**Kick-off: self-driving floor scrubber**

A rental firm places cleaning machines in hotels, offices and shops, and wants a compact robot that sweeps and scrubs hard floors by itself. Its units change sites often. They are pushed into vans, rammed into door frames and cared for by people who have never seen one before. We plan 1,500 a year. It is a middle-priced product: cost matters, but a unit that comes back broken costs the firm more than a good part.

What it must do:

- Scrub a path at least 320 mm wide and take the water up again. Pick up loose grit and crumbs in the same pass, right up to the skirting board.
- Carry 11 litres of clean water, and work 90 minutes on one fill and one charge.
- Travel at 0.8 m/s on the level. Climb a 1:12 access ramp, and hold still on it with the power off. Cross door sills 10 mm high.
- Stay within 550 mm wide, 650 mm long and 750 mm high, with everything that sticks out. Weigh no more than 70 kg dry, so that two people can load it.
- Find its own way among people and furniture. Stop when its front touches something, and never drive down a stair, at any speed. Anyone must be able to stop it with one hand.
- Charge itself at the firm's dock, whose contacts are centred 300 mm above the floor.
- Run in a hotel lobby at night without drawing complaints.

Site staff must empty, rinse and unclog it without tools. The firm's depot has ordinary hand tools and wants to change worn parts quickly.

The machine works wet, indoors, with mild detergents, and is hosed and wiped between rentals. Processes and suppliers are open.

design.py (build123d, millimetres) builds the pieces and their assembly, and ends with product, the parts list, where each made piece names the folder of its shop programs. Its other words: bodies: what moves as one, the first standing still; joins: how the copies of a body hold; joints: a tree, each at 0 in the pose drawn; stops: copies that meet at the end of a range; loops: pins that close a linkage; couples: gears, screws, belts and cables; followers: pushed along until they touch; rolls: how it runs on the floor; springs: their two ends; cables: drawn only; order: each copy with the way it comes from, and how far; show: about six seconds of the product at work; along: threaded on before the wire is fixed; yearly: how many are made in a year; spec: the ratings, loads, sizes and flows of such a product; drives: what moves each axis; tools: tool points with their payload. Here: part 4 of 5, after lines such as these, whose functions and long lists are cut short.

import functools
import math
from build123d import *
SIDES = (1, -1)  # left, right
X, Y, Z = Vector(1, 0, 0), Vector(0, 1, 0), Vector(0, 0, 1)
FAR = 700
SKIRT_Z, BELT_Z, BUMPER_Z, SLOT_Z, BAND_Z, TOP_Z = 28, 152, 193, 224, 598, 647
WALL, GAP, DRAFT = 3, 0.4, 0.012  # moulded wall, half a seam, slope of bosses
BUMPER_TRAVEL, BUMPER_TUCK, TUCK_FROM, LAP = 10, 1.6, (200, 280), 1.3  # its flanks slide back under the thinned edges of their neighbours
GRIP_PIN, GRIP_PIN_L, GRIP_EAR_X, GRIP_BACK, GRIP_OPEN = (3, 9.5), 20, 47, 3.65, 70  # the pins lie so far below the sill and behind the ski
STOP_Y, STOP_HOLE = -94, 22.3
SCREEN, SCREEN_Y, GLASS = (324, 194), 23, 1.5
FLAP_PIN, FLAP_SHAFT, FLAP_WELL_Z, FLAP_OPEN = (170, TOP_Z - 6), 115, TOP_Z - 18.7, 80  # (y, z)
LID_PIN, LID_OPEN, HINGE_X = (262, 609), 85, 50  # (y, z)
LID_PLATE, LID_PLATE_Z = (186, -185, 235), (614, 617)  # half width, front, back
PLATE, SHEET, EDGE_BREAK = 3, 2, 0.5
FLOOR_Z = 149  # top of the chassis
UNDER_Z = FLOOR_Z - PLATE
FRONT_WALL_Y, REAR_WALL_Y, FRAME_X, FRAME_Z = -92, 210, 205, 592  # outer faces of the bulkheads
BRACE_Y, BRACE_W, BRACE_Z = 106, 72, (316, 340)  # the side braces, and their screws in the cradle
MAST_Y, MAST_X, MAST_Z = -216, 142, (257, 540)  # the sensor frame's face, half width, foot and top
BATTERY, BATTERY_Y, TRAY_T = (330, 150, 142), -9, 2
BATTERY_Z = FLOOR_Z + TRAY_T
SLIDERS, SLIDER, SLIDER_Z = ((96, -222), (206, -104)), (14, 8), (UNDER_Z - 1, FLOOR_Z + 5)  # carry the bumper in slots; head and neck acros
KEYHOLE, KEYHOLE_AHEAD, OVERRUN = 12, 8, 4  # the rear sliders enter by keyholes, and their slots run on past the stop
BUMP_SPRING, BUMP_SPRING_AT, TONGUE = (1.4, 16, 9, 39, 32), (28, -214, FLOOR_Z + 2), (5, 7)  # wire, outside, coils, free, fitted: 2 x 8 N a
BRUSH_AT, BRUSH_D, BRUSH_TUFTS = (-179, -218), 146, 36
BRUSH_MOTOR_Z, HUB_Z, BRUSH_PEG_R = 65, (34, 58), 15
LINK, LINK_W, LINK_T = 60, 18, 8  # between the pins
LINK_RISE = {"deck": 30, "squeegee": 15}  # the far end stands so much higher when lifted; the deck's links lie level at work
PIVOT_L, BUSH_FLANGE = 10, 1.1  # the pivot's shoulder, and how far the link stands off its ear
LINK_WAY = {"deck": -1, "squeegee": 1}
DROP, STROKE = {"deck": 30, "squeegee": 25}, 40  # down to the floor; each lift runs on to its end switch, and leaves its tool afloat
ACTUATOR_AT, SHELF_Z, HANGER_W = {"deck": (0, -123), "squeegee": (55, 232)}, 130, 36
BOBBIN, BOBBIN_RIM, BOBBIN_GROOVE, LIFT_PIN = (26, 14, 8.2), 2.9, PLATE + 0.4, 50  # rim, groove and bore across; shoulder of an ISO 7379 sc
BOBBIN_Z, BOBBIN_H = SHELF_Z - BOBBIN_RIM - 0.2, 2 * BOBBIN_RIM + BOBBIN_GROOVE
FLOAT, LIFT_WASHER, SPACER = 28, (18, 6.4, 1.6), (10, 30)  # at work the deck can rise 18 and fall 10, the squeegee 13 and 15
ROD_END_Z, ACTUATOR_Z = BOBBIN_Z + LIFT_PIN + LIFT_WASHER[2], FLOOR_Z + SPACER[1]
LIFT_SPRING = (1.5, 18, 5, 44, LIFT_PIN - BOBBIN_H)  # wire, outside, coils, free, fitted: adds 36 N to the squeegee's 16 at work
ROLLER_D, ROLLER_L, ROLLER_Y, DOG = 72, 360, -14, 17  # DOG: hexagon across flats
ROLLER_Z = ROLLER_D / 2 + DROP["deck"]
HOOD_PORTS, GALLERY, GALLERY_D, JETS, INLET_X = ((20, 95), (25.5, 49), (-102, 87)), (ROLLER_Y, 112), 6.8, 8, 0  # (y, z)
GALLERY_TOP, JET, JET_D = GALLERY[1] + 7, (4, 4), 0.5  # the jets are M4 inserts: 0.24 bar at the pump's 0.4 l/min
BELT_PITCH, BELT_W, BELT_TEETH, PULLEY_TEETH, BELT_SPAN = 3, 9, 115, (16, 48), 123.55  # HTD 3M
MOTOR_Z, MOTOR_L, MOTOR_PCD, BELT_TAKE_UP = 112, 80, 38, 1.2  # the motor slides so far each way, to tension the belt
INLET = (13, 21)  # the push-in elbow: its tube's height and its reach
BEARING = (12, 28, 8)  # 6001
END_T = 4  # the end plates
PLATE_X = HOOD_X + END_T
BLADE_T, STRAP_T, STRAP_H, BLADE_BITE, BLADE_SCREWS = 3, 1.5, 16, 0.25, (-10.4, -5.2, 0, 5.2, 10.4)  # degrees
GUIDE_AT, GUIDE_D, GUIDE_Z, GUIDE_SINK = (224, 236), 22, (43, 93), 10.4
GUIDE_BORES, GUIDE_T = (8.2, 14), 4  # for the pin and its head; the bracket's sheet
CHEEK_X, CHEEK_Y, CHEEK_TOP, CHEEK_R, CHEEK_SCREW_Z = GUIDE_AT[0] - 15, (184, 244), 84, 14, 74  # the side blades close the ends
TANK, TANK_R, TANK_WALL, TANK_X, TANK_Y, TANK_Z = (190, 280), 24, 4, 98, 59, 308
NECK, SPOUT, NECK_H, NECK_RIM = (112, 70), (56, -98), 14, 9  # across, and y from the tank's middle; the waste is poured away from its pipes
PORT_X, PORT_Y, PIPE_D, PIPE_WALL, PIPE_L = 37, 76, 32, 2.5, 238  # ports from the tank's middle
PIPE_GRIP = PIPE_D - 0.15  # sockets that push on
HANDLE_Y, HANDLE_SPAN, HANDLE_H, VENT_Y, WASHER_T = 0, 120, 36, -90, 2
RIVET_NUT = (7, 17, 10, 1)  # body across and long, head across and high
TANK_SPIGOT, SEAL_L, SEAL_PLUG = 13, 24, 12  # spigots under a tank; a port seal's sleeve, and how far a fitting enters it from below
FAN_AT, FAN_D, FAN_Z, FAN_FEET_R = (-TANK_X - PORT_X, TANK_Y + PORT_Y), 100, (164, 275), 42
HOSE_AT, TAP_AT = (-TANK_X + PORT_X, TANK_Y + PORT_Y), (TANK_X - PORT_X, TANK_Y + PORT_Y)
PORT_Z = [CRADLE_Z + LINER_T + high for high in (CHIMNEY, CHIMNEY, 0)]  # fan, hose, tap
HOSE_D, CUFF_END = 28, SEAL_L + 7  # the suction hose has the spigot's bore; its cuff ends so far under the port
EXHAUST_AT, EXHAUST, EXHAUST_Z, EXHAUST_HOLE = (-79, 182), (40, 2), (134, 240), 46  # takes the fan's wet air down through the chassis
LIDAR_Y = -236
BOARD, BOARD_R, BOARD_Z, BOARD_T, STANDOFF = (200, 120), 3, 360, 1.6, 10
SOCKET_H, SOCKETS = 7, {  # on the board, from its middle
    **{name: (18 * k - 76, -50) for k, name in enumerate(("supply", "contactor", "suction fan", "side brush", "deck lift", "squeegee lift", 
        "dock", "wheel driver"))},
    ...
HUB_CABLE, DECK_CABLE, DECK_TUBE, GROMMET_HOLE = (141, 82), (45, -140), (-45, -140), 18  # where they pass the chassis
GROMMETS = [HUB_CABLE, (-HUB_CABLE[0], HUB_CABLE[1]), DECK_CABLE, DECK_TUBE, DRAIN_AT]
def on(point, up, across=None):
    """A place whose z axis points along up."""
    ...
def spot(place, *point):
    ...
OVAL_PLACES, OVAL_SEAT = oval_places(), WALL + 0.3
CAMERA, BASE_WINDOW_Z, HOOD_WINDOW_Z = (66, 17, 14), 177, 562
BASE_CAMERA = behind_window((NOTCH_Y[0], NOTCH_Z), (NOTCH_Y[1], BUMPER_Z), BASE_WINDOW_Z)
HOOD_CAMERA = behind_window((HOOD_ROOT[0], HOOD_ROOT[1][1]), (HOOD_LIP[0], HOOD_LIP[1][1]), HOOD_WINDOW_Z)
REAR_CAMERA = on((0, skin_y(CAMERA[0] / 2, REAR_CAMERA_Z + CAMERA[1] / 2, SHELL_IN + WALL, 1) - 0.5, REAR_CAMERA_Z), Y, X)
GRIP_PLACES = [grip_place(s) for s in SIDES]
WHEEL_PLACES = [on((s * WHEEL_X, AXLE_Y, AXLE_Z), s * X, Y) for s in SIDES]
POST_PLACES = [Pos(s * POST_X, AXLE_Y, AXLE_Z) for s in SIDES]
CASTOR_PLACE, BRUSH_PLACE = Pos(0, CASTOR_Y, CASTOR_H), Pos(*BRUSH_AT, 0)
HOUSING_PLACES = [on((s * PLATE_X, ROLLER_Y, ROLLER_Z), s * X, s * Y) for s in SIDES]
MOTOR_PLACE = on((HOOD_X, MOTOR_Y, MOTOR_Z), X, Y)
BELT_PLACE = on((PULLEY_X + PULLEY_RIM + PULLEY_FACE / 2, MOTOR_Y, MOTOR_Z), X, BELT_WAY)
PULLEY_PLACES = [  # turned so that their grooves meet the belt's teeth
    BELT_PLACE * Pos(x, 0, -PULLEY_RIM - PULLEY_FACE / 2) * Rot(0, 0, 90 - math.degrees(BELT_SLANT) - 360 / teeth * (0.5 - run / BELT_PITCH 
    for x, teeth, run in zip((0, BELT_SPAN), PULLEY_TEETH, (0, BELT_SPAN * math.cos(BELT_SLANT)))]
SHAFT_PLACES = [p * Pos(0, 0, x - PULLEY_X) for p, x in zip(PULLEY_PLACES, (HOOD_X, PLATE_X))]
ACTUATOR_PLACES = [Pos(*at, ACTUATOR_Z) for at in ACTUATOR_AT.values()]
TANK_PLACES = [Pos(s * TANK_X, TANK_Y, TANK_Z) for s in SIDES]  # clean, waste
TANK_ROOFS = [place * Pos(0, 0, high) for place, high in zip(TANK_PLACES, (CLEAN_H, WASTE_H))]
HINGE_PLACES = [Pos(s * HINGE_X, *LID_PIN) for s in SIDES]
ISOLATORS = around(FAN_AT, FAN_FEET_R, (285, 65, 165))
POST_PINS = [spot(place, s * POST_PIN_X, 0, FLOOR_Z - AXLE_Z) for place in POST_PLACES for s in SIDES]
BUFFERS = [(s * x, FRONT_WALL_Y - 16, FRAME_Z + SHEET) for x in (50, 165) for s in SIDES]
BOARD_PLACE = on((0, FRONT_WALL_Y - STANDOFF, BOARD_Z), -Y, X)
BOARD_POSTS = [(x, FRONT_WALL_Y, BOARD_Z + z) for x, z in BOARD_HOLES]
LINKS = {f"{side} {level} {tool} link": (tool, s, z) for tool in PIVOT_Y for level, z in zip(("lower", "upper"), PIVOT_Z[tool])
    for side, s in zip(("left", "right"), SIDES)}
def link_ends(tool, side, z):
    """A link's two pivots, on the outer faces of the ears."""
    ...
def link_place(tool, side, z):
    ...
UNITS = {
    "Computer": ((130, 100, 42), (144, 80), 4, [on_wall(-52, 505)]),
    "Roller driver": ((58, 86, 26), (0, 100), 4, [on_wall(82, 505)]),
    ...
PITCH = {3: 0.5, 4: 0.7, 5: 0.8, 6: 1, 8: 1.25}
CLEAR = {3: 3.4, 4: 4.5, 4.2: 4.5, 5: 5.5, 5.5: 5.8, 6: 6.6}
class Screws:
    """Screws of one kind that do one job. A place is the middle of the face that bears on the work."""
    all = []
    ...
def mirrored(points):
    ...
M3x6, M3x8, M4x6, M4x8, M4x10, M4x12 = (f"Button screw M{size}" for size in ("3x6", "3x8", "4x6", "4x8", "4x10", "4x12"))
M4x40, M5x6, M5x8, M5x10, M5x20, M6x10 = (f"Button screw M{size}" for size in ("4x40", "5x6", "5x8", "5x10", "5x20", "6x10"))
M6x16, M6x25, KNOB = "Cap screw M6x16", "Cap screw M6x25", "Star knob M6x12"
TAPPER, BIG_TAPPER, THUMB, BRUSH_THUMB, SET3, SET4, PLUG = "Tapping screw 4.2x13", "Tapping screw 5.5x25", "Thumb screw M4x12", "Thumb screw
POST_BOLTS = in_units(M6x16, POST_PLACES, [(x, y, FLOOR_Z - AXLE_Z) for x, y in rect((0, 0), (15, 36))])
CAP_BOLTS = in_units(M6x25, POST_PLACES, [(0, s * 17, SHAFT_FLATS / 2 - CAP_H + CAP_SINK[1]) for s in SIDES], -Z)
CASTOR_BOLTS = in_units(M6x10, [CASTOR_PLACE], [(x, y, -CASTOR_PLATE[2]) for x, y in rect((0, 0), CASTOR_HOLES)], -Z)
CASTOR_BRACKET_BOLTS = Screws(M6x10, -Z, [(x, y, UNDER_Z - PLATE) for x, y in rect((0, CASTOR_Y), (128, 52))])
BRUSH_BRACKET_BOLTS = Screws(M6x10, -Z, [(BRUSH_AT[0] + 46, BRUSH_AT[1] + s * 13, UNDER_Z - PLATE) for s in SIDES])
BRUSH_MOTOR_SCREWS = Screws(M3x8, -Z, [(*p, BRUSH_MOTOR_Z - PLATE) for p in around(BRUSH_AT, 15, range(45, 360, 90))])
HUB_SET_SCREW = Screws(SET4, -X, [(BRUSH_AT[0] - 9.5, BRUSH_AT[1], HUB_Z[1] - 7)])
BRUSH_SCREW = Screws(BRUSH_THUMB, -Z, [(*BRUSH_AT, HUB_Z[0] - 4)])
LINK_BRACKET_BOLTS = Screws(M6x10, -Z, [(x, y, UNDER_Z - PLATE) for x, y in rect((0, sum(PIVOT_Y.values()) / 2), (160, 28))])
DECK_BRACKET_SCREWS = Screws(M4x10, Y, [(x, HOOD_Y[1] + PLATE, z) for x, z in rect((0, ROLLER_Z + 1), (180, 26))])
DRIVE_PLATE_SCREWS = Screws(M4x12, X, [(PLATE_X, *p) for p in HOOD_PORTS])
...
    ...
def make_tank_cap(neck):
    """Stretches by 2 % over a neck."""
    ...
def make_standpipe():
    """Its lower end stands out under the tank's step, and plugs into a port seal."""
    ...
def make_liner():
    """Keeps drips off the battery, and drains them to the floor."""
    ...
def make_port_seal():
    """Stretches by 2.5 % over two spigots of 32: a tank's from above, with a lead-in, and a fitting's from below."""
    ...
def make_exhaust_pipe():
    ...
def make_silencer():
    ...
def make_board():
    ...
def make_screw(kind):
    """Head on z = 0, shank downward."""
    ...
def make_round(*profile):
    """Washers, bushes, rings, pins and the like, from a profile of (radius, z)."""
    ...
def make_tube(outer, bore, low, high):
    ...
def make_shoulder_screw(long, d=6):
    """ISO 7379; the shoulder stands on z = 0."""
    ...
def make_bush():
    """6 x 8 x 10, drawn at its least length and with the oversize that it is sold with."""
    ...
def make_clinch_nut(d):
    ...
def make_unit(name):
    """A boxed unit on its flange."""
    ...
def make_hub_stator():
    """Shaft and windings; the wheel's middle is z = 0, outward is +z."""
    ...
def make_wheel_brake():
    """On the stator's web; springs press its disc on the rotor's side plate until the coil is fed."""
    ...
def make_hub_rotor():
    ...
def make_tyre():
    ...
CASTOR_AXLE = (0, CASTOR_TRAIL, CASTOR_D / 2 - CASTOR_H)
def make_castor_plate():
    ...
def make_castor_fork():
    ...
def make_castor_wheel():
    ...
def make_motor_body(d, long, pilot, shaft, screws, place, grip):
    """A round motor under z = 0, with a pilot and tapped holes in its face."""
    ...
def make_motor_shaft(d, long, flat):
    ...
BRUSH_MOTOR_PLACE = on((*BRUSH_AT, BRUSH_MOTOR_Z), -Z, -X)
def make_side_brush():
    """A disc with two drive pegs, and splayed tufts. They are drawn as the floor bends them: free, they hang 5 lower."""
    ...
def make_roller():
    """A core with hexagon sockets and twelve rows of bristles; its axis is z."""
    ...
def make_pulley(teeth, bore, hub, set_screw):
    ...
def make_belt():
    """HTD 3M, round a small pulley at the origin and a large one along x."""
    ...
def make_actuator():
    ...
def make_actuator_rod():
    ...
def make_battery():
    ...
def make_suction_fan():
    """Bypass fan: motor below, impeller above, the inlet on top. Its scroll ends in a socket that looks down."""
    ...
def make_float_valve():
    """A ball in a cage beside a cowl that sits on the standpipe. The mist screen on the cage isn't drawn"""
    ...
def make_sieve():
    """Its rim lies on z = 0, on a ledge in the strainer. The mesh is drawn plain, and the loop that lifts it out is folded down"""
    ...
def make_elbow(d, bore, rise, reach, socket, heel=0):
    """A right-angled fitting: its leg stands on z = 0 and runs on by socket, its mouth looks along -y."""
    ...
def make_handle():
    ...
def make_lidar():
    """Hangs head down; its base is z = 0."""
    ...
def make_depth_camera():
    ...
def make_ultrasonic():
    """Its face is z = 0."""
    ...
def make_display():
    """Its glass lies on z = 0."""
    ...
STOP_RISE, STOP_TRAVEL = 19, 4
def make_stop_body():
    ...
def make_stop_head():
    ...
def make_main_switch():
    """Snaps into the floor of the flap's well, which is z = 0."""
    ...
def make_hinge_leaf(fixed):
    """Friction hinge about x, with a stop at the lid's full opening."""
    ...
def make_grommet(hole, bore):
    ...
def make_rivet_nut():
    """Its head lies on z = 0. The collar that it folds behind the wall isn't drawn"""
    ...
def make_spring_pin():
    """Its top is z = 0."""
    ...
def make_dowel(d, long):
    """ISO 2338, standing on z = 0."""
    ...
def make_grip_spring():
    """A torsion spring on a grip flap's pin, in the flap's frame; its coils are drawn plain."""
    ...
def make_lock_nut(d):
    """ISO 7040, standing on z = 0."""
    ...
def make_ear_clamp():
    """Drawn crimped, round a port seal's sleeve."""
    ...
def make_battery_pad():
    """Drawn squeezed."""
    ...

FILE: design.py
# ---------------------------------------------------------------- assembly
def screws(kind):
    return [place * make_screw(kind) for group in Screws.all if group.kind == kind for place in group.places]


def clinch_nuts(size):
    return [place * make_clinch_nut(d) for _, d, place in NUTS if d == size]


def each(places, piece):
    return [place * piece for place in places]


def flanks(x, thick):
    """Places for a flat piece on both sides, with its inner face so far out."""
    return [on((at, 0, 0), X, Y) for at in (x, -x - thick)]


def units(name):
    return each(UNITS[name][3], make_unit(name))


LINK_PLACES = [link_place(*link) for link in LINKS.values()]
PIVOT_PLACES = [place * Pos(x, 0, -BUSH_FLANGE) for place in LINK_PLACES for x in (0, LINK)]
SPINDLE_PLACES = [SHAFT_PLACES[1], SHAFT_PLACES[1] * Pos(0, 0, -2 * PLATE_X) * Rot(180, 0, 0)]
BEARING_PLACES = [place * Pos(0, 0, BEARING_Z + k * BEARING[2]) for place in HOUSING_PLACES for k in (0, 1)]
GUIDE_PLACES = [Pos(s * GUIDE_AT[0], GUIDE_AT[1], GUIDE_Z[0]) for s in SIDES]
GUIDE_PIN = GUIDE_Z[1] - GUIDE_Z[0] - GUIDE_SINK + 0.4
PORT_PLACES = [Pos(*at, z) for at, z in zip((FAN_AT, HOSE_AT, TAP_AT), PORT_Z)]
CLAMP_PLACES = [Location(), Pos(0, 2 * BATTERY_Y, 0) * Rot(0, 0, 180)]
BRACE_PLACES = [Location(), Pos(0, 2 * BRACE_Y, 0) * Rot(0, 0, 180)]
BUMP_SPRING_PLACES = [on((s * BUMP_SPRING_AT[0], *BUMP_SPRING_AT[1:]), Y) for s in SIDES]
GRIP_PIN_PLACES = [place * on((s * (GRIP_EAR_X + 4 - GRIP_PIN_L), 0, -GRIP_PIN[1]), s * X) for place in GRIP_PLACES for s in SIDES]
LIFT_TOPS = [Pos(*at, BOBBIN_Z + LIFT_PIN) for at in ACTUATOR_AT.values()]  # the lift pins' shoulders
LIFT_SPRING_PLACE = LIFT_TOPS[1] * Pos(0, 0, -LIFT_SPRING[4])
INLET_PLACE = Pos(INLET_X, GALLERY[0], GALLERY_TOP) * Rot(0, 0, -90)
FITTING = SEAL_PLUG - SEAL_L  # where a fitting ends in its port seal
SIEVE_SEAT = FITTING - 4  # the ledge in the strainer
STOP_PLACE = Pos(0, STOP_Y, TOP_Z)
BUFFER_H = LID_PLATE_Z[0] - FRAME_Z - SHEET

if __name__ == "__main__":
    assembly = Compound(children=[
        make_chassis(),  # Chassis-1
        make_front_bulkhead(),  # Front bulkhead-1
        make_rear_bulkhead(),  # Rear bulkhead-1
        make_cradle(),  # Tank cradle-1
        *each(BRACE_PLACES, make_brace()),  # Side brace
        make_sensor_frame(),  # Sensor frame-1
        make_camera_bracket(),  # Camera bracket-1
        make_battery_tray(),  # Battery tray-1
        *each(CLAMP_PLACES, make_battery_clamp()),  # Battery clamp
        *each([p * Pos(BATTERY[0] / 2 - 4, BATTERY_Y, BATTERY_Z + BATTERY[2]) for p in CLAMP_PLACES], make_battery_pad()),  # Battery pad
        make_bay_cover(),  # Bay cover-1
        *each([Pos(*at, UNDER_Z) for at in GROMMETS], make_grommet(GROMMET_HOLE, GROMMET_HOLE - 4)),  # Grommet
        Pos(*EXHAUST_AT, UNDER_Z) * make_grommet(EXHAUST_HOLE, EXHAUST[0] - 0.4),  # Exhaust grommet-1
        make_front_shell(),  # Front shell-1
        make_visor(),  # Visor-1
        make_side_panel(1),  # Left panel-1
        make_side_panel(-1),  # Right panel-1
        make_side_band(1),  # Left band-1
        make_side_band(-1),  # Right band-1
        *each(GRIP_PLACES, make_grip_flap()),  # Grip flap
        *each(GRIP_PIN_PLACES, make_dowel(3, GRIP_PIN_L)),  # Grip pin
        *each(GRIP_PLACES, make_grip_spring()),  # Grip spring
        make_rear_shell(),  # Rear shell-1
        make_rear_band(),  # Rear band-1
        make_bumper(),  # Bumper-1
        make_bumper_carrier(),  # Bumper carrier-1
        *each([Pos(*at, FLOOR_Z) for at in mirrored(SLIDERS)], make_slider()),  # Bumper slider
        *each(BUMP_SPRING_PLACES, make_bumper_spring()),  # Bumper spring
        make_slot_liner(),  # Slot liner-1
        make_side_skirt(1),  # Left skirt-1
        make_side_skirt(-1),  # Right skirt-1
        make_rear_skirt(),  # Rear skirt-1
        make_hatch(1),  # Left hatch-1
        make_hatch(-1),  # Right hatch-1
        *each([on((s * x, y, z), s * X) for s in SIDES for x, y, z in MAGNETS], make_tube(12, 0, 0, 3)),  # Hatch magnet
        make_top_ring(),  # Top ring-1
        make_top_panel(),  # Top panel-1
        make_flap(),  # Flap-1
        on((0, *FLAP_PIN), X) * make_tube(3, 0, -FLAP_SHAFT / 2, FLAP_SHAFT / 2),  # Flap pin-1
        make_lid_plate(),  # Lid plate-1
        Pos(0, SCREEN_Y, TOP_Z - GLASS) * make_display(),  # Display-1
        STOP_PLACE * make_stop_body(),  # Stop button body-1
        STOP_PLACE * make_stop_head(),  # Stop button head-1
        STOP_PLACE * make_tube(29, 22, -WALL - 6, -WALL),  # Stop button nut-1
        Pos(0, SWITCH_Y, FLAP_WELL_Z) * make_main_switch(),  # Main switch-1
        *each(HINGE_PLACES, make_hinge_leaf(True)),  # Hinge fixed leaf
        *each(HINGE_PLACES, make_hinge_leaf(False)),  # Hinge moving leaf
        *each([Pos(p) for p in BUFFERS], make_round((0, -10), (2, -10), (2, 0), (7.5, 0), (6, BUFFER_H), (0, BUFFER_H))),  # Lid buffer
        *each(POST_PLACES, make_wheel_post()),  # Wheel post
        *each([Pos(p) for p in POST_PINS], make_spring_pin()),  # Post pin
        *each(POST_PLACES, make_wheel_cap()),  # Wheel cap
        *each(WHEEL_PLACES, make_hub_stator()),  # Hub motor stator
        *each(WHEEL_PLACES, make_wheel_brake()),  # Wheel brake
        *each(WHEEL_PLACES, make_hub_rotor()),  # Hub motor rotor
        *each(WHEEL_PLACES, make_tyre()),  # Tyre
        make_castor_bracket(),  # Castor bracket-1
        CASTOR_PLACE * make_castor_plate(),  # Castor plate-1
        CASTOR_PLACE * make_castor_fork(),  # Castor fork-1
        CASTOR_PLACE * on(CASTOR_AXLE, X) * make_castor_wheel(),  # Castor wheel-1
        make_brush_bracket(),  # Brush bracket-1
        BRUSH_MOTOR_PLACE * make_motor_body(36, 97, 22, 8, BRUSH_MOTOR_SCREWS, BRUSH_MOTOR_PLACE, PLATE),  # Brush motor-1
        BRUSH_MOTOR_PLACE * make_motor_shaft(8, 20, 14),  # Brush motor shaft-1
        BRUSH_PLACE * make_brush_hub(),  # Brush hub-1
        BRUSH_PLACE * make_side_brush(),  # Side brush-1
        make_link_bracket(),  # Link bracket-1
        *each(LINK_PLACES, make_link()),  # Link
        *each(PIVOT_PLACES, make_bush()),  # Link bush
        *each(PIVOT_PLACES, make_shoulder_screw(PIVOT_L)),  # Link pivot
        *each([p * on((0, 0, -PLATE), -Z) for p in PIVOT_PLACES], make_lock_nut(5)),  # Pivot nut
        *each(ACTUATOR_PLACES, make_actuator()),  # Lift actuator
        *each(ACTUATOR_PLACES, make_actuator_rod()),  # Lift actuator rod
        *each(ACTUATOR_SCREWS.places, make_tube(SPACER[0], CLEAR[4], -4 - SPACER[1], -4)),  # Actuator spacer
        *each([p * Rot(180, 0, 0) for p in LIFT_TOPS], make_shoulder_screw(LIFT_PIN, 8)),  # Lift pin
        *each(LIFT_TOPS, make_tube(*LIFT_WASHER[:2], 0, LIFT_WASHER[2])),  # Lift washer
        LIFT_SPRING_PLACE * make_squeegee_spring(),  # Squeegee spring-1
        *each([Pos(*at, BOBBIN_Z) for at in ACTUATOR_AT.values()], make_bobbin()),  # Lift bobbin
        make_hanger("deck"),  # Deck hanger-1
        make_hanger("squeegee"),  # Squeegee hanger-1
        make_hood(),  # Roller hood-1
        make_deck_bracket(),  # Deck bracket-1
        make_end_plate(1),  # Drive plate-1
        make_end_plate(-1),  # Idle plate-1
        *each(HOUSING_PLACES, make_bearing_housing()),  # Bearing housing
        *each(BEARING_PLACES, make_tube(BEARING[1], 17.3, 0, BEARING[2])),  # Bearing outer ring
        *each(BEARING_PLACES, make_tube(17.1, BEARING[0], 0, BEARING[2])),  # Bearing inner ring
        SPINDLE_PLACES[0] * make_spindle(True),  # Drive spindle-1
        SPINDLE_PLACES[1] * make_spindle(False),  # Idle spindle-1
        SPINDLE_PLACES[0] * Pos(0, 0, -PLATE_X) * make_roller(),  # Roller brush-1
        MOTOR_PLACE * make_motor_body(57, MOTOR_L, 25, 6, MOTOR_SCREWS, MOTOR_PLACE, END_T),  # Roller motor-1
        SHAFT_PLACES[0] * make_motor_shaft(6, 31, 12),  # Roller motor shaft-1
        PULLEY_PLACES[0] * make_pulley(PULLEY_TEETH[0], 6, 13, 3),  # Motor pulley-1
        PULLEY_PLACES[1] * make_pulley(PULLEY_TEETH[1], BEARING[0] + 0.03, 26, 4),  # Roller pulley-1
        BELT_PLACE * make_belt(),  # Belt-1
        make_belt_cover(),  # Belt cover-1
        make_tray(),  # Debris tray-1
        make_lip(),  # Pickup lip-1
        INLET_PLACE * make_elbow(12.8, 3, *INLET, (5, 4)),  # Spray inlet-1
        *each([Pos(p) for p in jets()], make_tube(JET[0], JET_D, 0, JET[1])),  # Spray jet
        make_squeegee_carrier(),  # Squeegee carrier-1
        make_squeegee_body(),  # Squeegee body-1
        make_blade(-1),  # Front blade-1
        make_blade(1),  # Rear blade-1
        make_strap(-1),  # Front strap-1
        make_strap(1),  # Rear strap-1
        make_guide_bracket(1),  # Left guide bracket-1
        make_guide_bracket(-1),  # Right guide bracket-1
        *each(flanks(CHEEK_X - BLADE_BITE, BLADE_T), make_side_blade()),  # Side blade
        *each(flanks(CHEEK_X - BLADE_BITE + BLADE_T, STRAP_T), make_side_strap()),  # Side strap
        *each(GUIDE_PLACES, make_guide_roller()),  # Guide roller
        *each([p * on((0, 0, GUIDE_SINK + GUIDE_PIN - 0.2), -Z) for p in GUIDE_PLACES], make_shoulder_screw(GUIDE_PIN, 8)),  # Guide pin
        *each([p * Pos(0, 0, GUIDE_SINK + GUIDE_PIN - 0.2 + GUIDE_T) for p in GUIDE_PLACES], make_lock_nut(6)),  # Guide nut
        make_liner(),  # Tank liner-1
        *each(PORT_PLACES, make_port_seal()),  # Port seal
        *each(PORT_PLACES[1:], make_ear_clamp()),  # Ear clamp
        TANK_PLACES[0] * make_tank(True),  # Clean tank-1
        TANK_PLACES[1] * make_tank(False),  # Waste tank-1
        *each([p * Pos(0, NECK[1], NECK_H) * Rot(0, 0, s * 90) for p, s in zip(TANK_ROOFS, SIDES)], make_tank_cap(NECK[0])),  # Tank cap
        TANK_ROOFS[1] * Pos(0, SPOUT[1], NECK_H) * Rot(0, 0, -90) * make_tank_cap(SPOUT[0]),  # Spout cap-1
        *each([p * Pos(0, HANDLE_Y, RIVET_NUT[3]) for p in TANK_ROOFS], make_handle()),  # Tank handle
        *each([p * Pos(x, y, 0) for p in TANK_ROOFS for x, y, _ in tank_holes(False)], make_rivet_nut()),  # Rivet nut
        *each(LINER_SCREWS.places, make_tube(14, 4.1, -WASHER_T, 0)),  # Sealing washer
        *each([Pos(*at, TANK_Z) for at in (FAN_AT, HOSE_AT)], make_standpipe()),  # Standpipe
        Pos(*FAN_AT, TANK_Z + PIPE_L) * make_float_valve(),  # Float valve-1
        Pos(*HOSE_AT, TANK_Z + PIPE_L) * make_elbow(38, 27, 15, 30, (PIPE_GRIP, 11), heel=12),  # Inlet elbow-1
        Pos(*TAP_AT, TANK_Z) * make_round((4, -TANK_SPIGOT), (PIPE_D / 2 - 1, -TANK_SPIGOT), (PIPE_D / 2, 1 - TANK_SPIGOT), (PIPE_D / 2, 5), (4, 5)),  # Tank valve-1
        PORT_PLACES[2] * make_round((3, -66), (3, -53), (12, -48.5), (12, SIEVE_SEAT), (14, SIEVE_SEAT), (14, FITTING), (PIPE_D / 2, FITTING), (PIPE_D / 2, -50), (5, -56), (4, -66)),  # Strainer-1
        PORT_PLACES[2] * Pos(0, 0, SIEVE_SEAT) * make_sieve(),  # Sieve-1
        PORT_PLACES[1] * make_round((HOSE_D / 2, FITTING), (PIPE_D / 2, FITTING), (PIPE_D / 2, -SEAL_L - 1), (18, -SEAL_L - 1), (18, -CUFF_END), (HOSE_D / 2, -CUFF_END)),  # Hose cuff-1
        Pos(*FAN_AT, FAN_Z[0]) * make_suction_fan(),  # Suction fan-1
        Pos(*EXHAUST_AT, EXHAUST_Z[0]) * make_exhaust_pipe(),  # Exhaust pipe-1
        Pos(*EXHAUST_AT, EXHAUST_Z[0]) * make_silencer(),  # Silencer-1
        *each([Pos(*at, FLOOR_Z) for at in ISOLATORS], make_round((0, 7), (2, 7), (2, 0), (7.5, 0), (7.5, 15), (2, 15), (2, 25), (0, 25))),  # Fan mount
        *units("Water pump"),  # Water pump
        *units("Water valve"),  # Water valve
        Pos(0, BATTERY_Y, BATTERY_Z) * make_battery(),  # Battery-1
        BOARD_PLACE * make_board(),  # Control board-1
        *each([on(Vector(p) + Y * SHEET, -Y) for p in BOARD_POSTS], make_tube(CLINCH[3][0], 3, 0, SHEET + STANDOFF)),  # Standoff
        *units("Computer"),  # Computer
        *units("Roller driver"),  # Roller driver
        *units("Wheel driver"),  # Wheel driver
        *units("Fuse block"),  # Fuse block
        *units("Contactor"),  # Contactor
        *units("Charging contacts"),  # Charging contacts
        *units("Drop sensor"),  # Drop sensor
        *units("Bump switch"),  # Bump switch
        *units("Level sensor"),  # Level sensor
        *units("Face camera"),  # Face camera
        *units("Loudspeaker"),  # Loudspeaker
        *units("Cooling fan"),  # Cooling fan
        Pos(0, LIDAR_Y, MAST_Z[0]) * make_lidar(),  # Lidar-1

        *each([BASE_CAMERA, HOOD_CAMERA, REAR_CAMERA], make_depth_camera()),  # Depth camera
        *each(OVAL_PLACES, make_ultrasonic()),  # Ultrasonic sensor
        *screws(M3x6),  # Button screw M3x6
        *screws(M3x8),  # Button screw M3x8
        *screws(M4x6),  # Button screw M4x6
        *screws(M4x8),  # Button screw M4x8
        *screws(M4x10),  # Button screw M4x10
        *screws(M4x12),  # Button screw M4x12
        *screws(M4x40),  # Button screw M4x40
        *screws(M5x6),  # Button screw M5x6
        *screws(M5x8),  # Button screw M5x8
        *screws(M5x10),  # Button screw M5x10
        *screws(M5x20),  # Button screw M5x20
        *screws(M6x10),  # Button screw M6x10
        *screws(M6x16),  # Cap screw M6x16
        *screws(M6x25),  # Cap screw M6x25
        *screws(TAPPER),  # Tapping screw 4.2x13
        *screws(BIG_TAPPER),  # Tapping screw 5.5x25
        *screws(THUMB),  # Thumb screw M4x12
        *screws(BRUSH_THUMB),  # Thumb screw M5x12
        *screws(KNOB),  # Star knob M6x12
        *screws(SET3),  # Set screw M3x3
        *screws(SET4),  # Set screw M4x6
        *screws(PLUG),  # Set screw M8x8
        *clinch_nuts(3),  # Clinch nut M3
        *clinch_nuts(4),  # Clinch nut M4
        *clinch_nuts(5),  # Clinch nut M5
        *clinch_nuts(6),  # Clinch nut M6
    ])


# ---------------------------------------------------------------- product
BLUE, BLACK, GLOSS, GREY = "#b0c8ee paint", "#161618 plastic", "#08080a paint", "#28282a plastic"
POWDER, ALU, STAINLESS, RUBBER = "black paint", "aluminium", "stainless steel", "black rubber"
STEEL, SHEET_ALU, BAR_ALU, INOX = "mild steel S235", "aluminium 5052-H32", "aluminium 6061-T6", "stainless steel 304"
A2 = {"material": INOX, "finish": STAINLESS}  # the robot works wet. Screws without a lock nut come with a locking patch, the gallery plugs with a sealing one
MADE = {
    ("ABS", BLUE): ["Front shell", "Left panel", "Right panel", "Rear shell", "Top ring"],
    ("PC-ABS", GLOSS): ["Visor", "Left band", "Right band", "Rear band", "Top panel", "Flap", "Grip flap"],
    ("PC-ABS", GREY): ["Bumper", "Left skirt", "Right skirt", "Rear skirt", "Left hatch", "Right hatch"],
    ("ABS", BLACK): ["Slot liner", "Belt cover", "Tank liner", "Debris tray"],
    ("structural steel S355", POWDER): ["Chassis", "Front bulkhead", "Rear bulkhead", "Tank cradle"],
    (STEEL, POWDER): ["Castor bracket", "Brush bracket", "Link bracket", "Sensor frame", "Camera bracket", "Battery tray", "Battery clamp",
        "Side brace", "Bumper carrier"],
    (INOX, STAINLESS): ["Deck bracket", "Deck hanger", "Squeegee hanger", "Drive plate", "Idle plate", "Front strap", "Rear strap", "Side strap"],
    (INOX, POWDER): ["Squeegee carrier", "Left guide bracket", "Right guide bracket"],
    (INOX, "steel"): ["Bumper spring", "Squeegee spring"],
    ("brass C360", "brass"): ["Bumper slider"],
    ("stainless steel 303", STAINLESS): ["Drive spindle", "Idle spindle"],
    (SHEET_ALU, ALU): ["Lid plate", "Bay cover", "Link"],
    (BAR_ALU, ALU): ["Wheel post", "Wheel cap", "Brush hub", "Bearing housing"],
    ("aluminium 6063-T6", "black paint"): ["Roller hood"],
    ("aluminium A356", POWDER): ["Squeegee body"],
    ("acetal (POM)", BLACK): ["Guide roller", "Lift bobbin"],
    ("rubber NR", RUBBER): ["Front blade", "Rear blade", "Side blade", "Pickup lip"],
    ("rubber EPDM", RUBBER): ["Tank cap", "Spout cap", "Port seal"],
    ("HDPE", "#e6e8e8 plastic"): ["Clean tank"],
    ("HDPE", "grey plastic"): ["Waste tank", "Standpipe"],
    ("PVC", "grey plastic"): ["Exhaust pipe"],
    ("foam", "dark grey plastic"): ["Silencer"],
    ("FR4", "green plastic"): ["Control board"],
}


def thread(d, start, end, male=False):
    return {"male": male, "d": d, "pitch": PITCH[d], "from": list(start), "to": list(end)}


def bought(name, grams, finish=BLACK, threads=(), **more):
    return {"bought": name, "grams": grams, "finish": finish, **({"threads": list(threads)} if threads else {}), **more}


HUB_MOTOR = "hub motor 5.5 inch, brushless, 24 V 150 W, with tyre, 1024-line encoder and 4 N m spring-applied brake"
CASTOR, ACTUATOR = "swivel castor 75 mm, polyurethane, plate fitting", "linear actuator 24 V 12 W, 200 N, 40 stroke, self-locking, with end switches"
BRUSH_MOTOR, ROLLER_MOTOR = "planetary gear motor 36 mm, 24 V 20 W, 27:1", "brushless motor 57 mm, 24 V 125 W, 3000 rpm, with Hall sensors"
STOP, HINGE = "emergency stop button 22 mm, latching, 2 NC contacts", "one-way torque hinge, 4 N m against closing, free to open, with stop"
STRAINER = "inline strainer, 32 mm spigot to 6 mm tube, with a sieve that lifts out by a folding loop"
BOUGHT = {
    "Hub motor stator": bought(HUB_MOTOR, 1250, "steel"),
    "Wheel brake": bought(HUB_MOTOR, 220, "steel"),
    "Hub motor rotor": bought(HUB_MOTOR, 1000, "black paint"),
    "Tyre": bought(HUB_MOTOR, 280, RUBBER),
    "Castor plate": bought(CASTOR, 130, "zinc steel"),
    "Castor fork": bought(CASTOR, 160, "black paint"),
    "Castor wheel": bought(CASTOR, 90, RUBBER),
    "Brush motor": bought(BRUSH_MOTOR, 400, "steel", BRUSH_MOTOR_SCREWS.threads(BRUSH_MOTOR_PLACE, PLATE, 10)),
    "Brush motor shaft": bought(BRUSH_MOTOR, 14, "steel"),
    "Side brush": bought("side brush 146 mm, nylon tufts in a PP disc, 5 mm longer than their room", 55),
    "Roller brush": bought("roller brush 72 x 360, nylon on a PP core", 520),
    "Roller motor": bought(ROLLER_MOTOR, 950, "black paint", MOTOR_SCREWS.threads(MOTOR_PLACE, END_T, 12)),
    "Roller motor shaft": bought(ROLLER_MOTOR, 10, "steel"),
    "Motor pulley": bought("timing pulley HTD 3M, 16 teeth, bore 6", 8, ALU, [thread(3, (3, 0, PULLEY_SET_Z), (6.5, 0, PULLEY_SET_Z))]),
    "Roller pulley": bought("timing pulley HTD 3M, 48 teeth, bore 12", 64, ALU, [thread(4, (6, 0, PULLEY_SET_Z), (13, 0, PULLEY_SET_Z))]),
    "Belt": bought("timing belt HTD 345-3M-9", 8, RUBBER, material="rubber"),
    "Bearing outer ring": {"bought": "BEARING 6001"},  # stainless, with two seals; C3 clearance, as both rings are pressed
    "Bearing inner ring": {"bought": "BEARING 6001"},
    "Link bush": bought("flanged polymer bush 6 x 8 x 10", 0.4, "#d8c870 plastic", material="acetal (POM)"),
    "Link pivot": bought("shoulder screw ISO 7379, 6 x 10, M5, stainless", 6, STAINLESS, [thread(5, (0, 0, 0), (0, 0, -9.5), True)]),
    "Guide pin": bought("shoulder screw ISO 7379, 8 x 40, M6, stainless", 23, STAINLESS, [thread(6, (0, 0, 0), (0, 0, -11), True)]),
    "Lift actuator": bought(ACTUATOR, 330),
    "Lift actuator rod": bought(ACTUATOR, 60, STAINLESS, [thread(6, (0, 0, ROD_END_Z - ACTUATOR_Z), (0, 0, ROD_END_Z - ACTUATOR_Z + 14))]),
    "Lift pin": bought("shoulder screw ISO 7379, 8 x 50, M6, stainless", 27, STAINLESS, [thread(6, (0, 0, 0), (0, 0, -11), True)]),
    "Lift washer": bought("large washer ISO 7093, 6.4 x 18 x 1.6, stainless", 2.8, STAINLESS, material=INOX),
    "Actuator spacer": bought("round spacer 10 x 4.5 x 30, aluminium", 5, ALU, material=BAR_ALU),
    "Post pin": bought("slotted spring pin ISO 8752 4 x 16, heavy duty", 0.9, "blackened steel", material="spring steel"),
    "Spray jet": bought("threaded orifice insert M4 x 4, 0.5 bore, stainless", 0.3, STAINLESS, [thread(4, (0, 0, 0), (0, 0, JET[1]), True)], material=INOX),
    "Spray inlet": bought("push-in elbow M5 for 6 mm tube", 8, BLACK, [thread(5, (0, 0, 0), (0, 0, -4), True)]),
    "Tank handle": bought("bridge handle, 120 mm centres", 30),
    "Float valve": bought("float shut-off valve with mist screen, for 32 mm pipe", 45, "white plastic"),
    "Inlet elbow": bought("pipe elbow 32 mm with non-return flap, push fit", 25, "grey plastic"),
    "Tank valve": bought("weld-in tank outlet, 32 mm spigot, with a slit valve that opens under suction", 15, "white plastic", material="HDPE"),
    "Strainer": bought(STRAINER, 18, "white plastic"),
    "Sieve": bought(STRAINER, 3, "white plastic"),
    "Hose cuff": bought("hose cuff, 32 mm spigot", 20),
    "Suction fan": bought("tangential bypass suction fan, brushless, 24 V 250 W, with driver", 1150, ALU,
        [thread(4, (x - FAN_AT[0], y - FAN_AT[1], 0), (x - FAN_AT[0], y - FAN_AT[1], 11)) for x, y in ISOLATORS]),
    "Fan mount": bought("anti-vibration mount 15 x 15, M4 male and female", 7, RUBBER, [thread(4, (0, 0, 0), (0, 0, 7)), thread(4, (0, 0, 15), (0, 0, 25), True)]),
    "Water pump": bought("diaphragm pump 24 V 10 W, 0.4 l/min", 320),
    "Water valve": bought("solenoid valve 24 V 4 W, normally closed", 110),
    "Battery": bought("LiFePO4 battery 25.6 V 40 Ah with 80 A fuse, thermistor, and protection board with charge gauge on CAN", 10000, "#204a80 plastic"),
    "Computer": bought("navigation computer 12 V 25 W with inertial sensor, Wi-Fi and 4G", 720, ALU),
    "Roller driver": bought("brushless motor driver 24 V 10 A, CAN", 170, "black paint"),
    "Wheel driver": bought("dual hub motor driver 24 V 2 x 15 A, 30 A peak, CAN, with two brake outputs", 430, "black paint"),
    "Fuse block": bought("blade fuse block 32 V 100 A, 2 live ways (20, 7.5 A), 4 switched (30, 15, 15, 5 A), with return bar", 150),
    "Contactor": bought("contactor 24 V 80 A, coil 4 W", 190),
    "Charging contacts": bought("charging contact block 30 V 20 A, sprung pads, with 24 V docking relay and sense lead", 140),
    "Drop sensor": bought("infrared drop sensor 5 V 0.1 W", 9),
    "Bump switch": bought("inductive proximity switch 5 V 0.05 W, 3 mm range, open collector", 5),
    "Level sensor": bought("capacitive level sensor 5 V 0.03 W, 20 mm range", 12),
    "Face camera": bought("USB camera 5 V 1 W", 22, GLOSS),
    "Loudspeaker": bought("loudspeaker 4 ohm 5 W", 70),
    "Cooling fan": bought("axial fan 60 x 60 x 15, 12 V 2 W", 45),
    "Lidar": bought("2D lidar 12 V 3 W, 25 m", 150, GLOSS, LIDAR_SCREWS.threads(Pos(0, LIDAR_Y, MAST_Z[0]), SHEET, 8)),
    "Depth camera": bought("depth camera USB 5 V 2.5 W", 40, GLOSS, [thread(3, (s * 22, 0, -CAMERA[2]), (s * 22, 0, 6 - CAMERA[2])) for s in SIDES]),
    "Ultrasonic sensor": bought("ultrasonic sensor 5 V 0.1 W", 16, "#1c1c1e plastic"),
    "Display": bought("touch display 13.3 inch, 12 V 8 W", 620, GLOSS),
    "Stop button body": bought(STOP, 35, "#d81818 plastic", [{"male": True, "d": 22, "pitch": 1, "from": [0, 0, 0], "to": [0, 0, -16]}]),
    "Stop button head": bought(STOP, 12, "#d81818 plastic"),
    "Stop button nut": bought("panel nut M22 x 1", 3, BLACK, [{"male": False, "d": 22, "pitch": 1, "from": [0, 0, -WALL], "to": [0, 0, -WALL - 6]}]),
    "Main switch": bought("rocker switch 24 V 6 A, snap-in", 5),
    "Hinge fixed leaf": bought(HINGE, 110, "black paint", [thread(5, (x, -34, FRAME_Z - LID_PIN[1]), (x, -34, FRAME_Z - LID_PIN[1] + 6)) for x in (-12, 12)]),
    "Hinge moving leaf": bought(HINGE, 70, "black paint",
        [thread(5, (-12, y, LID_PLATE_Z[1] - LID_PIN[1]), (-12, y, LID_PLATE_Z[1] - LID_PIN[1] + 6)) for y in HINGE_HOLES]),
    "Lid buffer": bought("rubber buffer 15 x 20 with M4 stud", 6, RUBBER, [thread(4, (0, 0, 0), (0, 0, -10), True)]),
    "Standoff": {"bought": "STANDOFF M3x12"},
    **{f"Clinch nut M{d}": {"bought": f"CLINCH M{d}", "material": "stainless steel 420", "finish": STAINLESS} for d in CLINCH},  # harder than their sheets
    "Battery pad": bought("self-adhesive foam pad 18 x 50 x 6", 1, RUBBER, material="foam"),
    "Ear clamp": bought("stepless ear clamp 36.4 to 39.6, stainless", 5, STAINLESS, material=INOX),
    "Sealing washer": bought("sealing washer 4 x 14, stainless with bonded EPDM", 1, STAINLESS),
    "Grommet": bought("rubber grommet for an 18 mm hole", 1.5, RUBBER, material="rubber"),
    "Exhaust grommet": bought("rubber grommet for a 46 mm hole and 40 mm pipe", 5, RUBBER, material="rubber"),
    "Rivet nut": bought("blind rivet nut M5, flat head, closed end, stainless, sheet 3-5.5", 2.2, STAINLESS, [thread(5, (0, 0, RIVET_NUT[3]), (0, 0, 1 - RIVET_NUT[1]))], material=INOX),
    "Grip pin": {"bought": f"ISO2338 3x{GRIP_PIN_L}", **A2},
    "Grip spring": bought("torsion spring, 0.6 stainless wire, 4 bore, 8 coils, wound up 60 degrees at rest", 0.4, STAINLESS, material="stainless spring steel 301"),
    **{name: {"bought": f"ISO7040 M{d}", **A2} for name, d in (("Pivot nut", 5), ("Guide nut", 6))},
    "Hatch magnet": {"bought": "MAGNET 12x3"},
    "Flap pin": bought("hinge pin 3 x 115, stainless, knurled at one end", 6, STAINLESS, material=INOX),  # the knurl isn't drawn
    THUMB: bought("knurled thumb screw M4 x 12, stainless", 9, STAINLESS, [thread(4, (0, 0, 0), (0, 0, -12), True)]),
    BRUSH_THUMB: bought("knurled thumb screw M5 x 12, stainless, with locking patch", 18, STAINLESS, [thread(5, (0, 0, 0), (0, 0, -12), True)]),
    KNOB: bought("star knob 25 with M6 x 12 stud", 12, BLACK, [thread(6, (0, 0, 0), (0, 0, -12), True)]),
}
STANDARDS = {"Button": "ISO7380", "Cap": "ISO4762", "Tapping": "TAPPING", "Set": "ISO4026"}


def copies(name, *numbers):
    return [f"{name}-{n}" for n in numbers]


def ones(*names):
    return [f"{name}-1" for name in names]


def names(*groups):
    return [name for group in groups for name in group.names]


def xyz(point):
    return [round(v, 4) for v in point]


def pivots(tool, end):
    return [f"{name}-{2 * i + end + 1}" for i, link in enumerate(LINKS.values()) if link[0] == tool for name in ("Link pivot", "Pivot nut")]


def hinge(name, parent, body, at, axis, **more):
    return {"name": name, "type": "hinge", "on": parent, "moves": body, "at": xyz(at), "axis": xyz(axis), **more}


def slide(name, parent, body, at, axis, travel, **more):
    return {"name": name, "type": "slide", "on": parent, "moves": body, "at": xyz(at), "axis": xyz(axis), "range": [0, travel], **more}


def put(way, *parts, travel=FAR):
    return {"put": list(parts), "from": xyz(way), "travel": travel}


def put_by(path, *parts):
    return {"put": list(parts), "path": [xyz(move) for move in path]}


def first(*parts):
    return {"put": list(parts)}


def group(name, *steps):
    return {"group": name, "steps": list(steps)}


def by_axis(placed):
    """Copies, sorted by the way that their axes point."""
    ways = {}
    for name, place in placed:
        ways.setdefault(tuple(xyz(Plane(place).z_dir)), []).append(name)
    return ways.items()


def screwed(*groups, by=None):
    """Each screw goes in along its own axis; by: the way that it is brought there first."""
    return [put_by((Vector(way) * 60, by * FAR), *found) if by else put(way, *found, travel=screws.length + 2)
        for screws in groups for way, found in by_axis(zip(screws.names, screws.places))]


def clinched(sheet):
    """A sheet, and the nuts that are pressed into it before it is fitted."""
    return [first(sheet), *(put(way, *found, travel=8) for way, found in by_axis(nuts_in(sheet).items()))]


def mounted(*units):
    """Each unit goes straight onto its seat, and is screwed down."""
    return [step for name in units for step in (*(put(Plane(place).z_dir, f"{name}-{i + 1}") for i, place in enumerate(UNITS[name][3])), *screwed(UNIT_SCREWS[name]))]


def bearing_unit(name, number, spindle, out):
    """Housing, two bearings and a spindle."""
    pairs = [put(-out, f"Bearing outer ring-{n}", f"Bearing inner ring-{n}") for n in (2 * number, 2 * number - 1)]
    return group(name, first(f"Bearing housing-{number}"), *pairs, put(-out, spindle))


def banded(name, n, *more):
    """A side band with its grip flap; the pins are pushed out from the middle, through spring and ears into the lugs."""
    plane = Plane(GRIP_PLACES[n - 1])
    pins = [put_by((-s * plane.x_dir * (GRIP_PIN_L + 1), -plane.z_dir * 30), f"Grip pin-{2 * n - (s > 0)}") for s in SIDES]
    return group(name.lower(), first(f"{name}-1"), put(-plane.z_dir, f"Grip flap-{n}"), put(-plane.z_dir, f"Grip spring-{n}"), *pins, *more)


def handled(n):
    return [put(Z, *copies("Rivet nut", 2 * n - 1, 2 * n)), put(Z, f"Tank handle-{n}"), *screwed(HANDLE_SCREWS[n - 1])]


def linked(tool):
    """A tool's four links, each with its bushes, pivots and lock nuts."""
    steps = []
    for i, (name, (of, side, _)) in enumerate(LINKS.items()):
        if of == tool:
            steps += [group(name, first(f"Link-{i + 1}"), put(-side * X, *copies("Link bush", 2 * i + 1, 2 * i + 2))), put(side * X, f"@{name}"),
                put(side * X, *copies("Link pivot", 2 * i + 1, 2 * i + 2)),
                *(put_by((-side * X * 25, way * FAR), f"Pivot nut-{2 * i + k}") for k, way in ((1, -Z), (2, Z)))]
    return steps


SWING = {tool: math.degrees(math.asin(rise / LINK) + math.asin((STROKE - rise) / LINK)) for tool, rise in LINK_RISE.items()}
LEAD_LINKS = {tool: f"left lower {tool} link" for tool in DROP}
GRIPS = {"left grip": (1, "Left band-1"), "right grip": (2, "Right band-1")}
STANDOFFS = copies("Standoff", *range(1, len(BOARD_POSTS) + 1))
BODIES = {
    "frame": ["Chassis-1"],
    **{f"{side} wheel": [f"Hub motor rotor-{n}", f"Tyre-{n}"] for side, n in (("left", 1), ("right", 2))},
    "bumper": ones("Bumper", "Bumper carrier", "Depth camera") + copies("Bumper slider", 1, 2, 3, 4) + names(*BUMPER_SCREWS, CAMERA_SCREWS[0]),
    **{name: [f"Grip flap-{n}"] for name, (n, _) in GRIPS.items()},
    "castor fork": ["Castor fork-1"],
    "castor wheel": ["Castor wheel-1"],
    "side brush": ones("Brush motor shaft", "Brush hub", "Side brush") + names(HUB_SET_SCREW, BRUSH_SCREW),
    **{name: [f"Link-{i + 1}", *copies("Link bush", 2 * i + 1, 2 * i + 2)] for i, name in enumerate(LINKS)},
    **{f"{tool} rod": [f"Lift actuator rod-{i + 1}", f"Lift pin-{i + 1}", f"Lift washer-{i + 1}"] for i, tool in enumerate(DROP)},
    **{f"{tool} bobbin": [f"Lift bobbin-{i + 1}"] for i, tool in enumerate(DROP)},
    "deck": ones("Roller hood", "Deck bracket", "Deck hanger", "Drive plate", "Idle plate", "Roller motor", "Belt", "Belt cover", "Debris tray",
        "Pickup lip", "Spray inlet") + copies("Bearing housing", 1, 2) + copies("Bearing outer ring", 1, 2, 3, 4) + copies("Spray jet", *range(1, JETS + 1))
    + pivots("deck", 1) + names(DECK_BRACKET_SCREWS, HANGER_SCREWS["deck"], DRIVE_PLATE_SCREWS, IDLE_PLATE_SCREWS, *HOUSING_SCREWS, MOTOR_SCREWS, COVER_SCREWS,
        GALLERY_PLUGS),
    "roller": ones("Roller brush", "Drive spindle", "Idle spindle", "Roller pulley") + copies("Bearing inner ring", 1, 2, 3, 4) + names(PULLEY_SET_SCREWS[1]),
    "roller rotor": ones("Roller motor shaft", "Motor pulley") + names(PULLEY_SET_SCREWS[0]),
    "squeegee": ones("Squeegee carrier", "Squeegee hanger", "Squeegee body", "Front blade", "Rear blade", "Front strap", "Rear strap", "Left guide bracket",
        "Right guide bracket") + copies("Guide pin", 1, 2) + copies("Guide nut", 1, 2) + copies("Side blade", 1, 2) + copies("Side strap", 1, 2)
    + list(nuts_in("Squeegee carrier-1"))
    + pivots("squeegee", 1) + names(HANGER_SCREWS["squeegee"], KNOBS, GUIDE_SCREWS, CHEEK_SCREWS, *STRAP_SCREWS.values()),
    "left guide roller": ["Guide roller-1"],
    "right guide roller": ["Guide roller-2"],
    "lid": ones("Top ring", "Top panel", "Lid plate", "Display", "Stop button body", "Stop button nut", "Main switch", "Flap pin") + copies("Hinge moving leaf",
        1, 2) + names(LID_SCREWS, TOP_SCREWS, HINGE_LID_SCREWS),
    "flap": ["Flap-1"],
    "stop head": ["Stop button head-1"],
}
JOINTS = [
    *(hinge(f"{side} wheel", "frame", f"{side} wheel", place.position, X) for side, place in zip(("left", "right"), WHEEL_PLACES)),
    slide("bumper", "frame", "bumper", (0, SLIDERS[0][1], FLOOR_Z), Y, BUMPER_TRAVEL),
    *(hinge(name, "frame", name, spot(place, 0, 0, -GRIP_PIN[1]), -Plane(place).x_dir, range=[0, GRIP_OPEN]) for name, place in zip(GRIPS, GRIP_PLACES)),
    hinge("castor swivel", "frame", "castor fork", CASTOR_PLACE.position, Z),
    hinge("castor wheel", "castor fork", "castor wheel", spot(CASTOR_PLACE, *CASTOR_AXLE), X),
    hinge("side brush", "frame", "side brush", (*BRUSH_AT, BRUSH_MOTOR_Z), Z),
    *(slide(f"{tool} lift", "frame", f"{tool} rod", (*at, FLOOR_Z), -Z, STROKE) for tool, at in ACTUATOR_AT.items()),
    *(slide(f"{tool} float", f"{tool} rod", f"{tool} bobbin", (*at, BOBBIN_Z), Z, FLOAT, after={f"{tool} lift": STROKE}) for tool, at in ACTUATOR_AT.items()),
    *(hinge(name, "frame", name, link_ends(*link)[0], -LINK_WAY[link[0]] * X, range=[0, SWING[link[0]]]) for name, link in LINKS.items()),
    *(hinge(f"{tool} pivot", name, tool, link_ends(*LINKS[name])[1], LINK_WAY[tool] * X, range=[0, SWING[tool]]) for tool, name in LEAD_LINKS.items()),
    hinge("roller", "deck", "roller", (0, ROLLER_Y, ROLLER_Z), -X),
    hinge("roller motor", "deck", "roller rotor", MOTOR_PLACE.position, -X),
    *(hinge(f"{side} guide roller", "squeegee", f"{side} guide roller", place.position, Z) for side, place in zip(("left", "right"), GUIDE_PLACES)),
    hinge("lid", "frame", "lid", (0, *LID_PIN), -X, range=[0, LID_OPEN], holds_by=ones("Hinge fixed leaf", "Hinge moving leaf")),
    hinge("flap", "lid", "flap", (0, *FLAP_PIN), -X, range=[0, FLAP_OPEN], holds_by="hand"),
    slide("stop button", "lid", "stop head", STOP_PLACE.position, -Z, STOP_TRAVEL, holds_by=ones("Stop button body", "Stop button head")),
]
ORDER = [
    *clinched("Chassis-1"), put(Z, *copies("Grommet", 1, 2, 3, 4, 5), "Exhaust grommet-1"),
    put(-Z, *copies("Wheel post", 1, 2)), put(Z, *copies("Post pin", 1, 2, 3, 4)), *screwed(POST_BOLTS),
    *(put(-Z, f"Hub motor stator-{n}", f"Wheel brake-{n}", f"Hub motor rotor-{n}", f"Tyre-{n}") for n in (1, 2)),
    put(-Z, *copies("Wheel cap", 1, 2)), *screwed(CAP_BOLTS),
    group("brush drive", first("Brush bracket-1"), put(Z, *ones("Brush motor", "Brush motor shaft")), *screwed(BRUSH_MOTOR_SCREWS), put(-Z, "Brush hub-1"),
        *screwed(HUB_SET_SCREW)),
    put(-Z, "@brush drive"), *screwed(BRUSH_BRACKET_BOLTS),
    *mounted("Drop sensor"),
    group("fan", first("Suction fan-1"), put(-Z, *copies("Fan mount", 1, 2, 3)), put(-Z, "Exhaust pipe-1"), put(-Z, "Silencer-1")),
    put(Z, "@fan"), put(-Z, *FAN_SCREWS.names),
    group("cleaning module",
          first("Roller hood-1"), *screwed(GALLERY_PLUGS), put(Z, "Spray inlet-1"), put(-Z, *copies("Spray jet", *range(1, JETS + 1))),
          put(Y, "Deck bracket-1"), *screwed(DECK_BRACKET_SCREWS), put(Z, "Deck hanger-1"), *screwed(HANGER_SCREWS["deck"]),
          group("drive end", first("Drive plate-1"), bearing_unit("drive bearing", 1, "Drive spindle-1", X), put(X, "@drive bearing"), *screwed(HOUSING_SCREWS[0]),
                put(-X, *ones("Roller motor", "Roller motor shaft")), *screwed(MOTOR_SCREWS), put(X, *ones("Motor pulley", "Roller pulley")),
                    *screwed(*PULLEY_SET_SCREWS),
                {"put": ["Belt-1"], "in_place": "wound"}),  # it goes on with the pulleys, and the motor is slid to tension it
          put(X, "@drive end"), *screwed(DRIVE_PLATE_SCREWS), put(X, "Belt cover-1"), *screwed(COVER_SCREWS),
          put(-X, "Pickup lip-1"),
          put(Z, "Link bracket-1"), *linked("deck"),
          group("carrier", *clinched("Squeegee carrier-1"), put(Z, "Squeegee hanger-1"), *screwed(HANGER_SCREWS["squeegee"])), put(Y, "@carrier"), *linked("squeegee"),
          *(put(LINK_WAY[tool] * Y, f"Lift bobbin-{i + 1}") for i, tool in enumerate(DROP))),
    put(-Z, "@cleaning module"), *screwed(LINK_BRACKET_BOLTS),  # for a new belt, these four bolts and the two lift pins let the module down
    put(-Z, *copies("Lift pin", 1, 2)), put(Z, "Squeegee spring-1"), put(Z, *copies("Lift washer", 1, 2)), put(Z, *copies("Actuator spacer", 1, 2, 3, 4)),
    *(put(Z, f"Lift actuator-{n}", f"Lift actuator rod-{n}") for n in (1, 2)), *screwed(ACTUATOR_SCREWS),
    group("castor", *clinched("Castor bracket-1"), put(-Z, *ones("Castor plate", "Castor fork", "Castor wheel")), put(-Z, *CASTOR_BOLTS.names)),
    put(-Z, "@castor"), *screwed(CASTOR_BRACKET_BOLTS),
    *mounted("Water pump", "Water valve", "Bump switch"),
    put(Z, "Battery tray-1"), put(Z, "Battery-1"),
    *(step for n in (1, 2) for step in (group(f"clamp {n}", first(f"Battery clamp-{n}"), put(-Z, f"Battery pad-{n}")), put(Z, f"@clamp {n}"))), *screwed(BATTERY_SCREWS),
    group("front wall", *clinched("Front bulkhead-1"), put(Y, *STANDOFFS)), put(Z, "@front wall"), *screwed(FOOT_SCREWS[0], by=-Y),
    group("rear wall", *clinched("Rear bulkhead-1")), put(Z, "@rear wall"), *screwed(FOOT_SCREWS[1]),
    group("cradle", *clinched("Tank cradle-1")), put(Z, "@cradle"), *screwed(*CRADLE_SCREWS),
    put(X, "Side brace-1"), put(-X, "Side brace-2"), *screwed(BRACE_SCREWS, BRACE_FOOT_SCREWS),
    put(-Y, "Control board-1"), *screwed(BOARD_SCREWS),
    *mounted("Computer", "Roller driver", "Wheel driver", "Fuse block", "Contactor", "Charging contacts", "Level sensor"),
    group("rear camera", first("Camera bracket-1"), put(Y, "Depth camera-3"), *screwed(CAMERA_SCREWS[2])), put(Y, "@rear camera"), *screwed(CAMERA_FOOT_SCREWS),
    put(Z, *copies("Bumper slider", 1, 3)),
    group("base camera", first("Bumper carrier-1"), put(Plane(BASE_CAMERA).z_dir, "Depth camera-1"), *screwed(CAMERA_SCREWS[0])), put(Z, "@base camera"),
    put(Z, *copies("Bumper spring", 1, 2)),
    put(X, "Left skirt-1"), put(-X, "Right skirt-1"), *screwed(SKIRT_SCREWS), put(Y, "Rear skirt-1"), *screwed(TAIL_SKIRT_SCREWS),
    group("bumper", first("Bumper-1"), put(-Z, *copies("Bumper slider", 2, 4)), *screwed(BUMPER_SCREWS[1])),
    put_by((-Y * KEYHOLE_AHEAD, Z * 14, -Y * FAR), "@bumper"), *screwed(BUMPER_SCREWS[0]),
    group("face", *clinched("Sensor frame-1"), put(-Z, "Lidar-1"), *screwed(LIDAR_SCREWS), put(-Z, "Slot liner-1"), *screwed(SLOT_LINER_SCREWS),
          put(Plane(HOOD_CAMERA).z_dir, "Depth camera-2"), *screwed(CAMERA_SCREWS[1]), *mounted("Face camera", "Loudspeaker", "Cooling fan"),
          put(-Y, "Front shell-1"), *screwed(FRONT_SHELL_SCREWS),
          group("visor", first("Visor-1"), put(Y, *copies("Ultrasonic sensor", 1, 2))), put(-Y, "@visor"), *screwed(VISOR_SCREWS)),
    put(-Y, "@face"), *screwed(MAST_SCREWS),
    put(Z, "Bay cover-1"), put(Z, *copies("Lid buffer", 1, 2, 3, 4)),
    put(X, "Left panel-1"), put(-X, "Right panel-1"), *screwed(SIDE_PANEL_SCREWS),
    banded("Left band", 1), put(X, "@left band"), banded("Right band", 2, put(X, "Ultrasonic sensor-3")), put(-X, "@right band"), *screwed(SIDE_BAND_SCREWS),
    group("liner", first("Tank liner-1"), put(Z, *copies("Port seal", 1, 2, 3)), put(-Z, *copies("Ear clamp", 1, 2)), put(-Z, *ones("Strainer", "Hose cuff")), put(Z, "Sieve-1")),
    put(Z, "@liner"), put(Z, *copies("Sealing washer", 1, 2)), *screwed(LINER_SCREWS),
    group("lid", first("Top ring-1"),
          group("top", first("Top panel-1"), put(Z, "Display-1"), put(Z, *ones("Stop button body", "Stop button head")), put(-Z, "Stop button nut-1"),
              put(Z, "Main switch-1"), put(Z, "Flap-1"), put(X, "Flap pin-1")),
          put(Z, "@top"),
          group("lid carrier", first("Lid plate-1"), *(put(Y, f"Hinge fixed leaf-{n}", f"Hinge moving leaf-{n}") for n in (1, 2)), *screwed(HINGE_LID_SCREWS)),
              put(-Z, "@lid carrier"), *screwed(LID_SCREWS, TOP_SCREWS)),
    group("clean tank", first("Clean tank-1"), put(-Z, "Tank valve-1"), *handled(1), put(Z, "Tank cap-1")),
    group("waste tank", first("Waste tank-1"), *handled(2), put(-Z, *copies("Standpipe", 1, 2)),
          put_by((Z * 12, -X * 27, Z * FAR), "Inlet elbow-1"), put_by((Z * 15.5, X * 32, Y * 10, Z * FAR), "Float valve-1"), put(Z, "Tank cap-2", "Spout cap-1")),
    put(Y, "Rear band-1"), *screwed(REAR_BAND_SCREWS),
    put(Z, "@clean tank"), put(Z, "@waste tank"),
    put(Z, "@lid"), *screwed(HINGE_FRAME_SCREWS, by=Y),
    put(Y, "Rear shell-1"), *screwed(REAR_SHELL_SCREWS),
    group("squeegee", first("Squeegee body-1"), put(-Y, "Front blade-1"), put(-Y, "Front strap-1"), put(Y, "Rear blade-1"), put(Y, "Rear strap-1"),
        *screwed(*STRAP_SCREWS.values()),
          *(step for n, side in ((1, "Left"), (2, "Right"))
              for step in (group(f"{side.lower()} guide", first(f"{side} guide bracket-1"), put(-Z, f"Guide roller-{n}"), put(-Z, f"Guide pin-{n}"),
                  put(Z, f"Guide nut-{n}")), put(Z, f"@{side.lower()} guide"))), *screwed(GUIDE_SCREWS),
          *(put(side * X, f"{name}-{n}") for side, n in zip(SIDES, (1, 2)) for name in ("Side blade", "Side strap")), *screwed(CHEEK_SCREWS)),
    put(-Z, "@squeegee"), *screwed(KNOBS),
    put(-Z, "Side brush-1"), *screwed(BRUSH_SCREW),
    put(-X, "Roller brush-1"),  # roller, idle end and tray go in through the right hatch, with the deck lifted
    group("idle end", first("Idle plate-1"), bearing_unit("idle bearing", 2, "Idle spindle-1", -X), put(-X, "@idle bearing"), *screwed(HOUSING_SCREWS[1])),
    put(-X, "@idle end"), *screwed(IDLE_PLATE_SCREWS), put(-X, "Debris tray-1"),
    *(step for side, name, numbers in ((1, "Left", (1, 2)), (-1, "Right", (3, 4)))
        for step in (group(f"{name.lower()} hatch", first(f"{name} hatch-1"), put(-side * X, *copies("Hatch magnet", *numbers))),
            put(side * X, f"@{name.lower()} hatch"))),
]

# ---------------------------------------------------------------- cables and hoses
def cable(d, *route, finish=RUBBER):
    """Straight runs with round corners. A body's name starts a free loop to the points that follow, on that body."""
    runs, through = [("frame", [])], []
    for item in route:
        if isinstance(item, str):
            runs.append((item, []))
        else:
            runs[-1][1].append(Vector(item))
    for body, points in runs:
        ways = [(b - a).normalized() for a, b in zip(points, points[1:])]
        found = [(points[0], ways[0])] if points else []
        for corner, u, v in zip(points[1:], ways, ways[1:]):
            cut = BEND * d * math.tan(math.radians(u.get_angle(v)) / 2)
            found += [(corner - u * cut, u), (corner + v * cut, v)]
        through += [[body, xyz(p), xyz(way)] for p, way in found + [(p, ways[-1]) for p in points[-1:]]]
    return {"d": d, "finish": finish, "through": through}

def plug(socket, y):
    """From a socket on the control board straight out to y."""
    top = spot(BOARD_PLACE, *SOCKETS[socket], BOARD_T + SOCKET_H)
    return top, Vector(top.X, y, top.Z)


def down(socket, y, z):
    return *plug(socket, y), (SOCKETS[socket][0], y, z)


def aft(socket, y, x, z, end):
    """From a socket down to a lane beside the battery, and back along it."""
    return *down(socket, y, z), (x, y, z), (x, end, z)


def over(socket, y, z, end):
    """From a socket under the sensor frame to the right, and back above the battery's way out."""
    return *down(socket, y, 250), (-HIGH_LANE, y, 250), (-HIGH_LANE, y, z), (-HIGH_LANE, end, z)


def swag(x, y):
    """Up the tail and across it; from there the cable hangs in a free U, to the lid's underside beside the hinge."""
    return (x, y, 380), (-132, y, 425), (-132, y, 550), (-98, y, 550), (-98, y, 530), "lid", (x, 226, 588), (x, 226, 606), (x, 190, 606)


# The looms are tied to adhesive mounts along the sheets and beside each plug; ties and plugs aren't drawn
BEND, LANE, HIGH_LANE, FAN_LANE, LOOP_Z, TUBE = 3.2, 196, 212, BRACE_Y + BRACE_W / 2 + 10, 124, "#d8e4ec plastic"
FAN_PLUG = FAN_AT[0] - 28
HOSE_BOW = [((-37, 129, 231), (13, 0, -15)), ((7, 159, 183), (8, 14, -9)), ((12, 215, 144), (-6, 15, -13))]  # place and way; the bow is the slack that the squeegee takes up as it drops
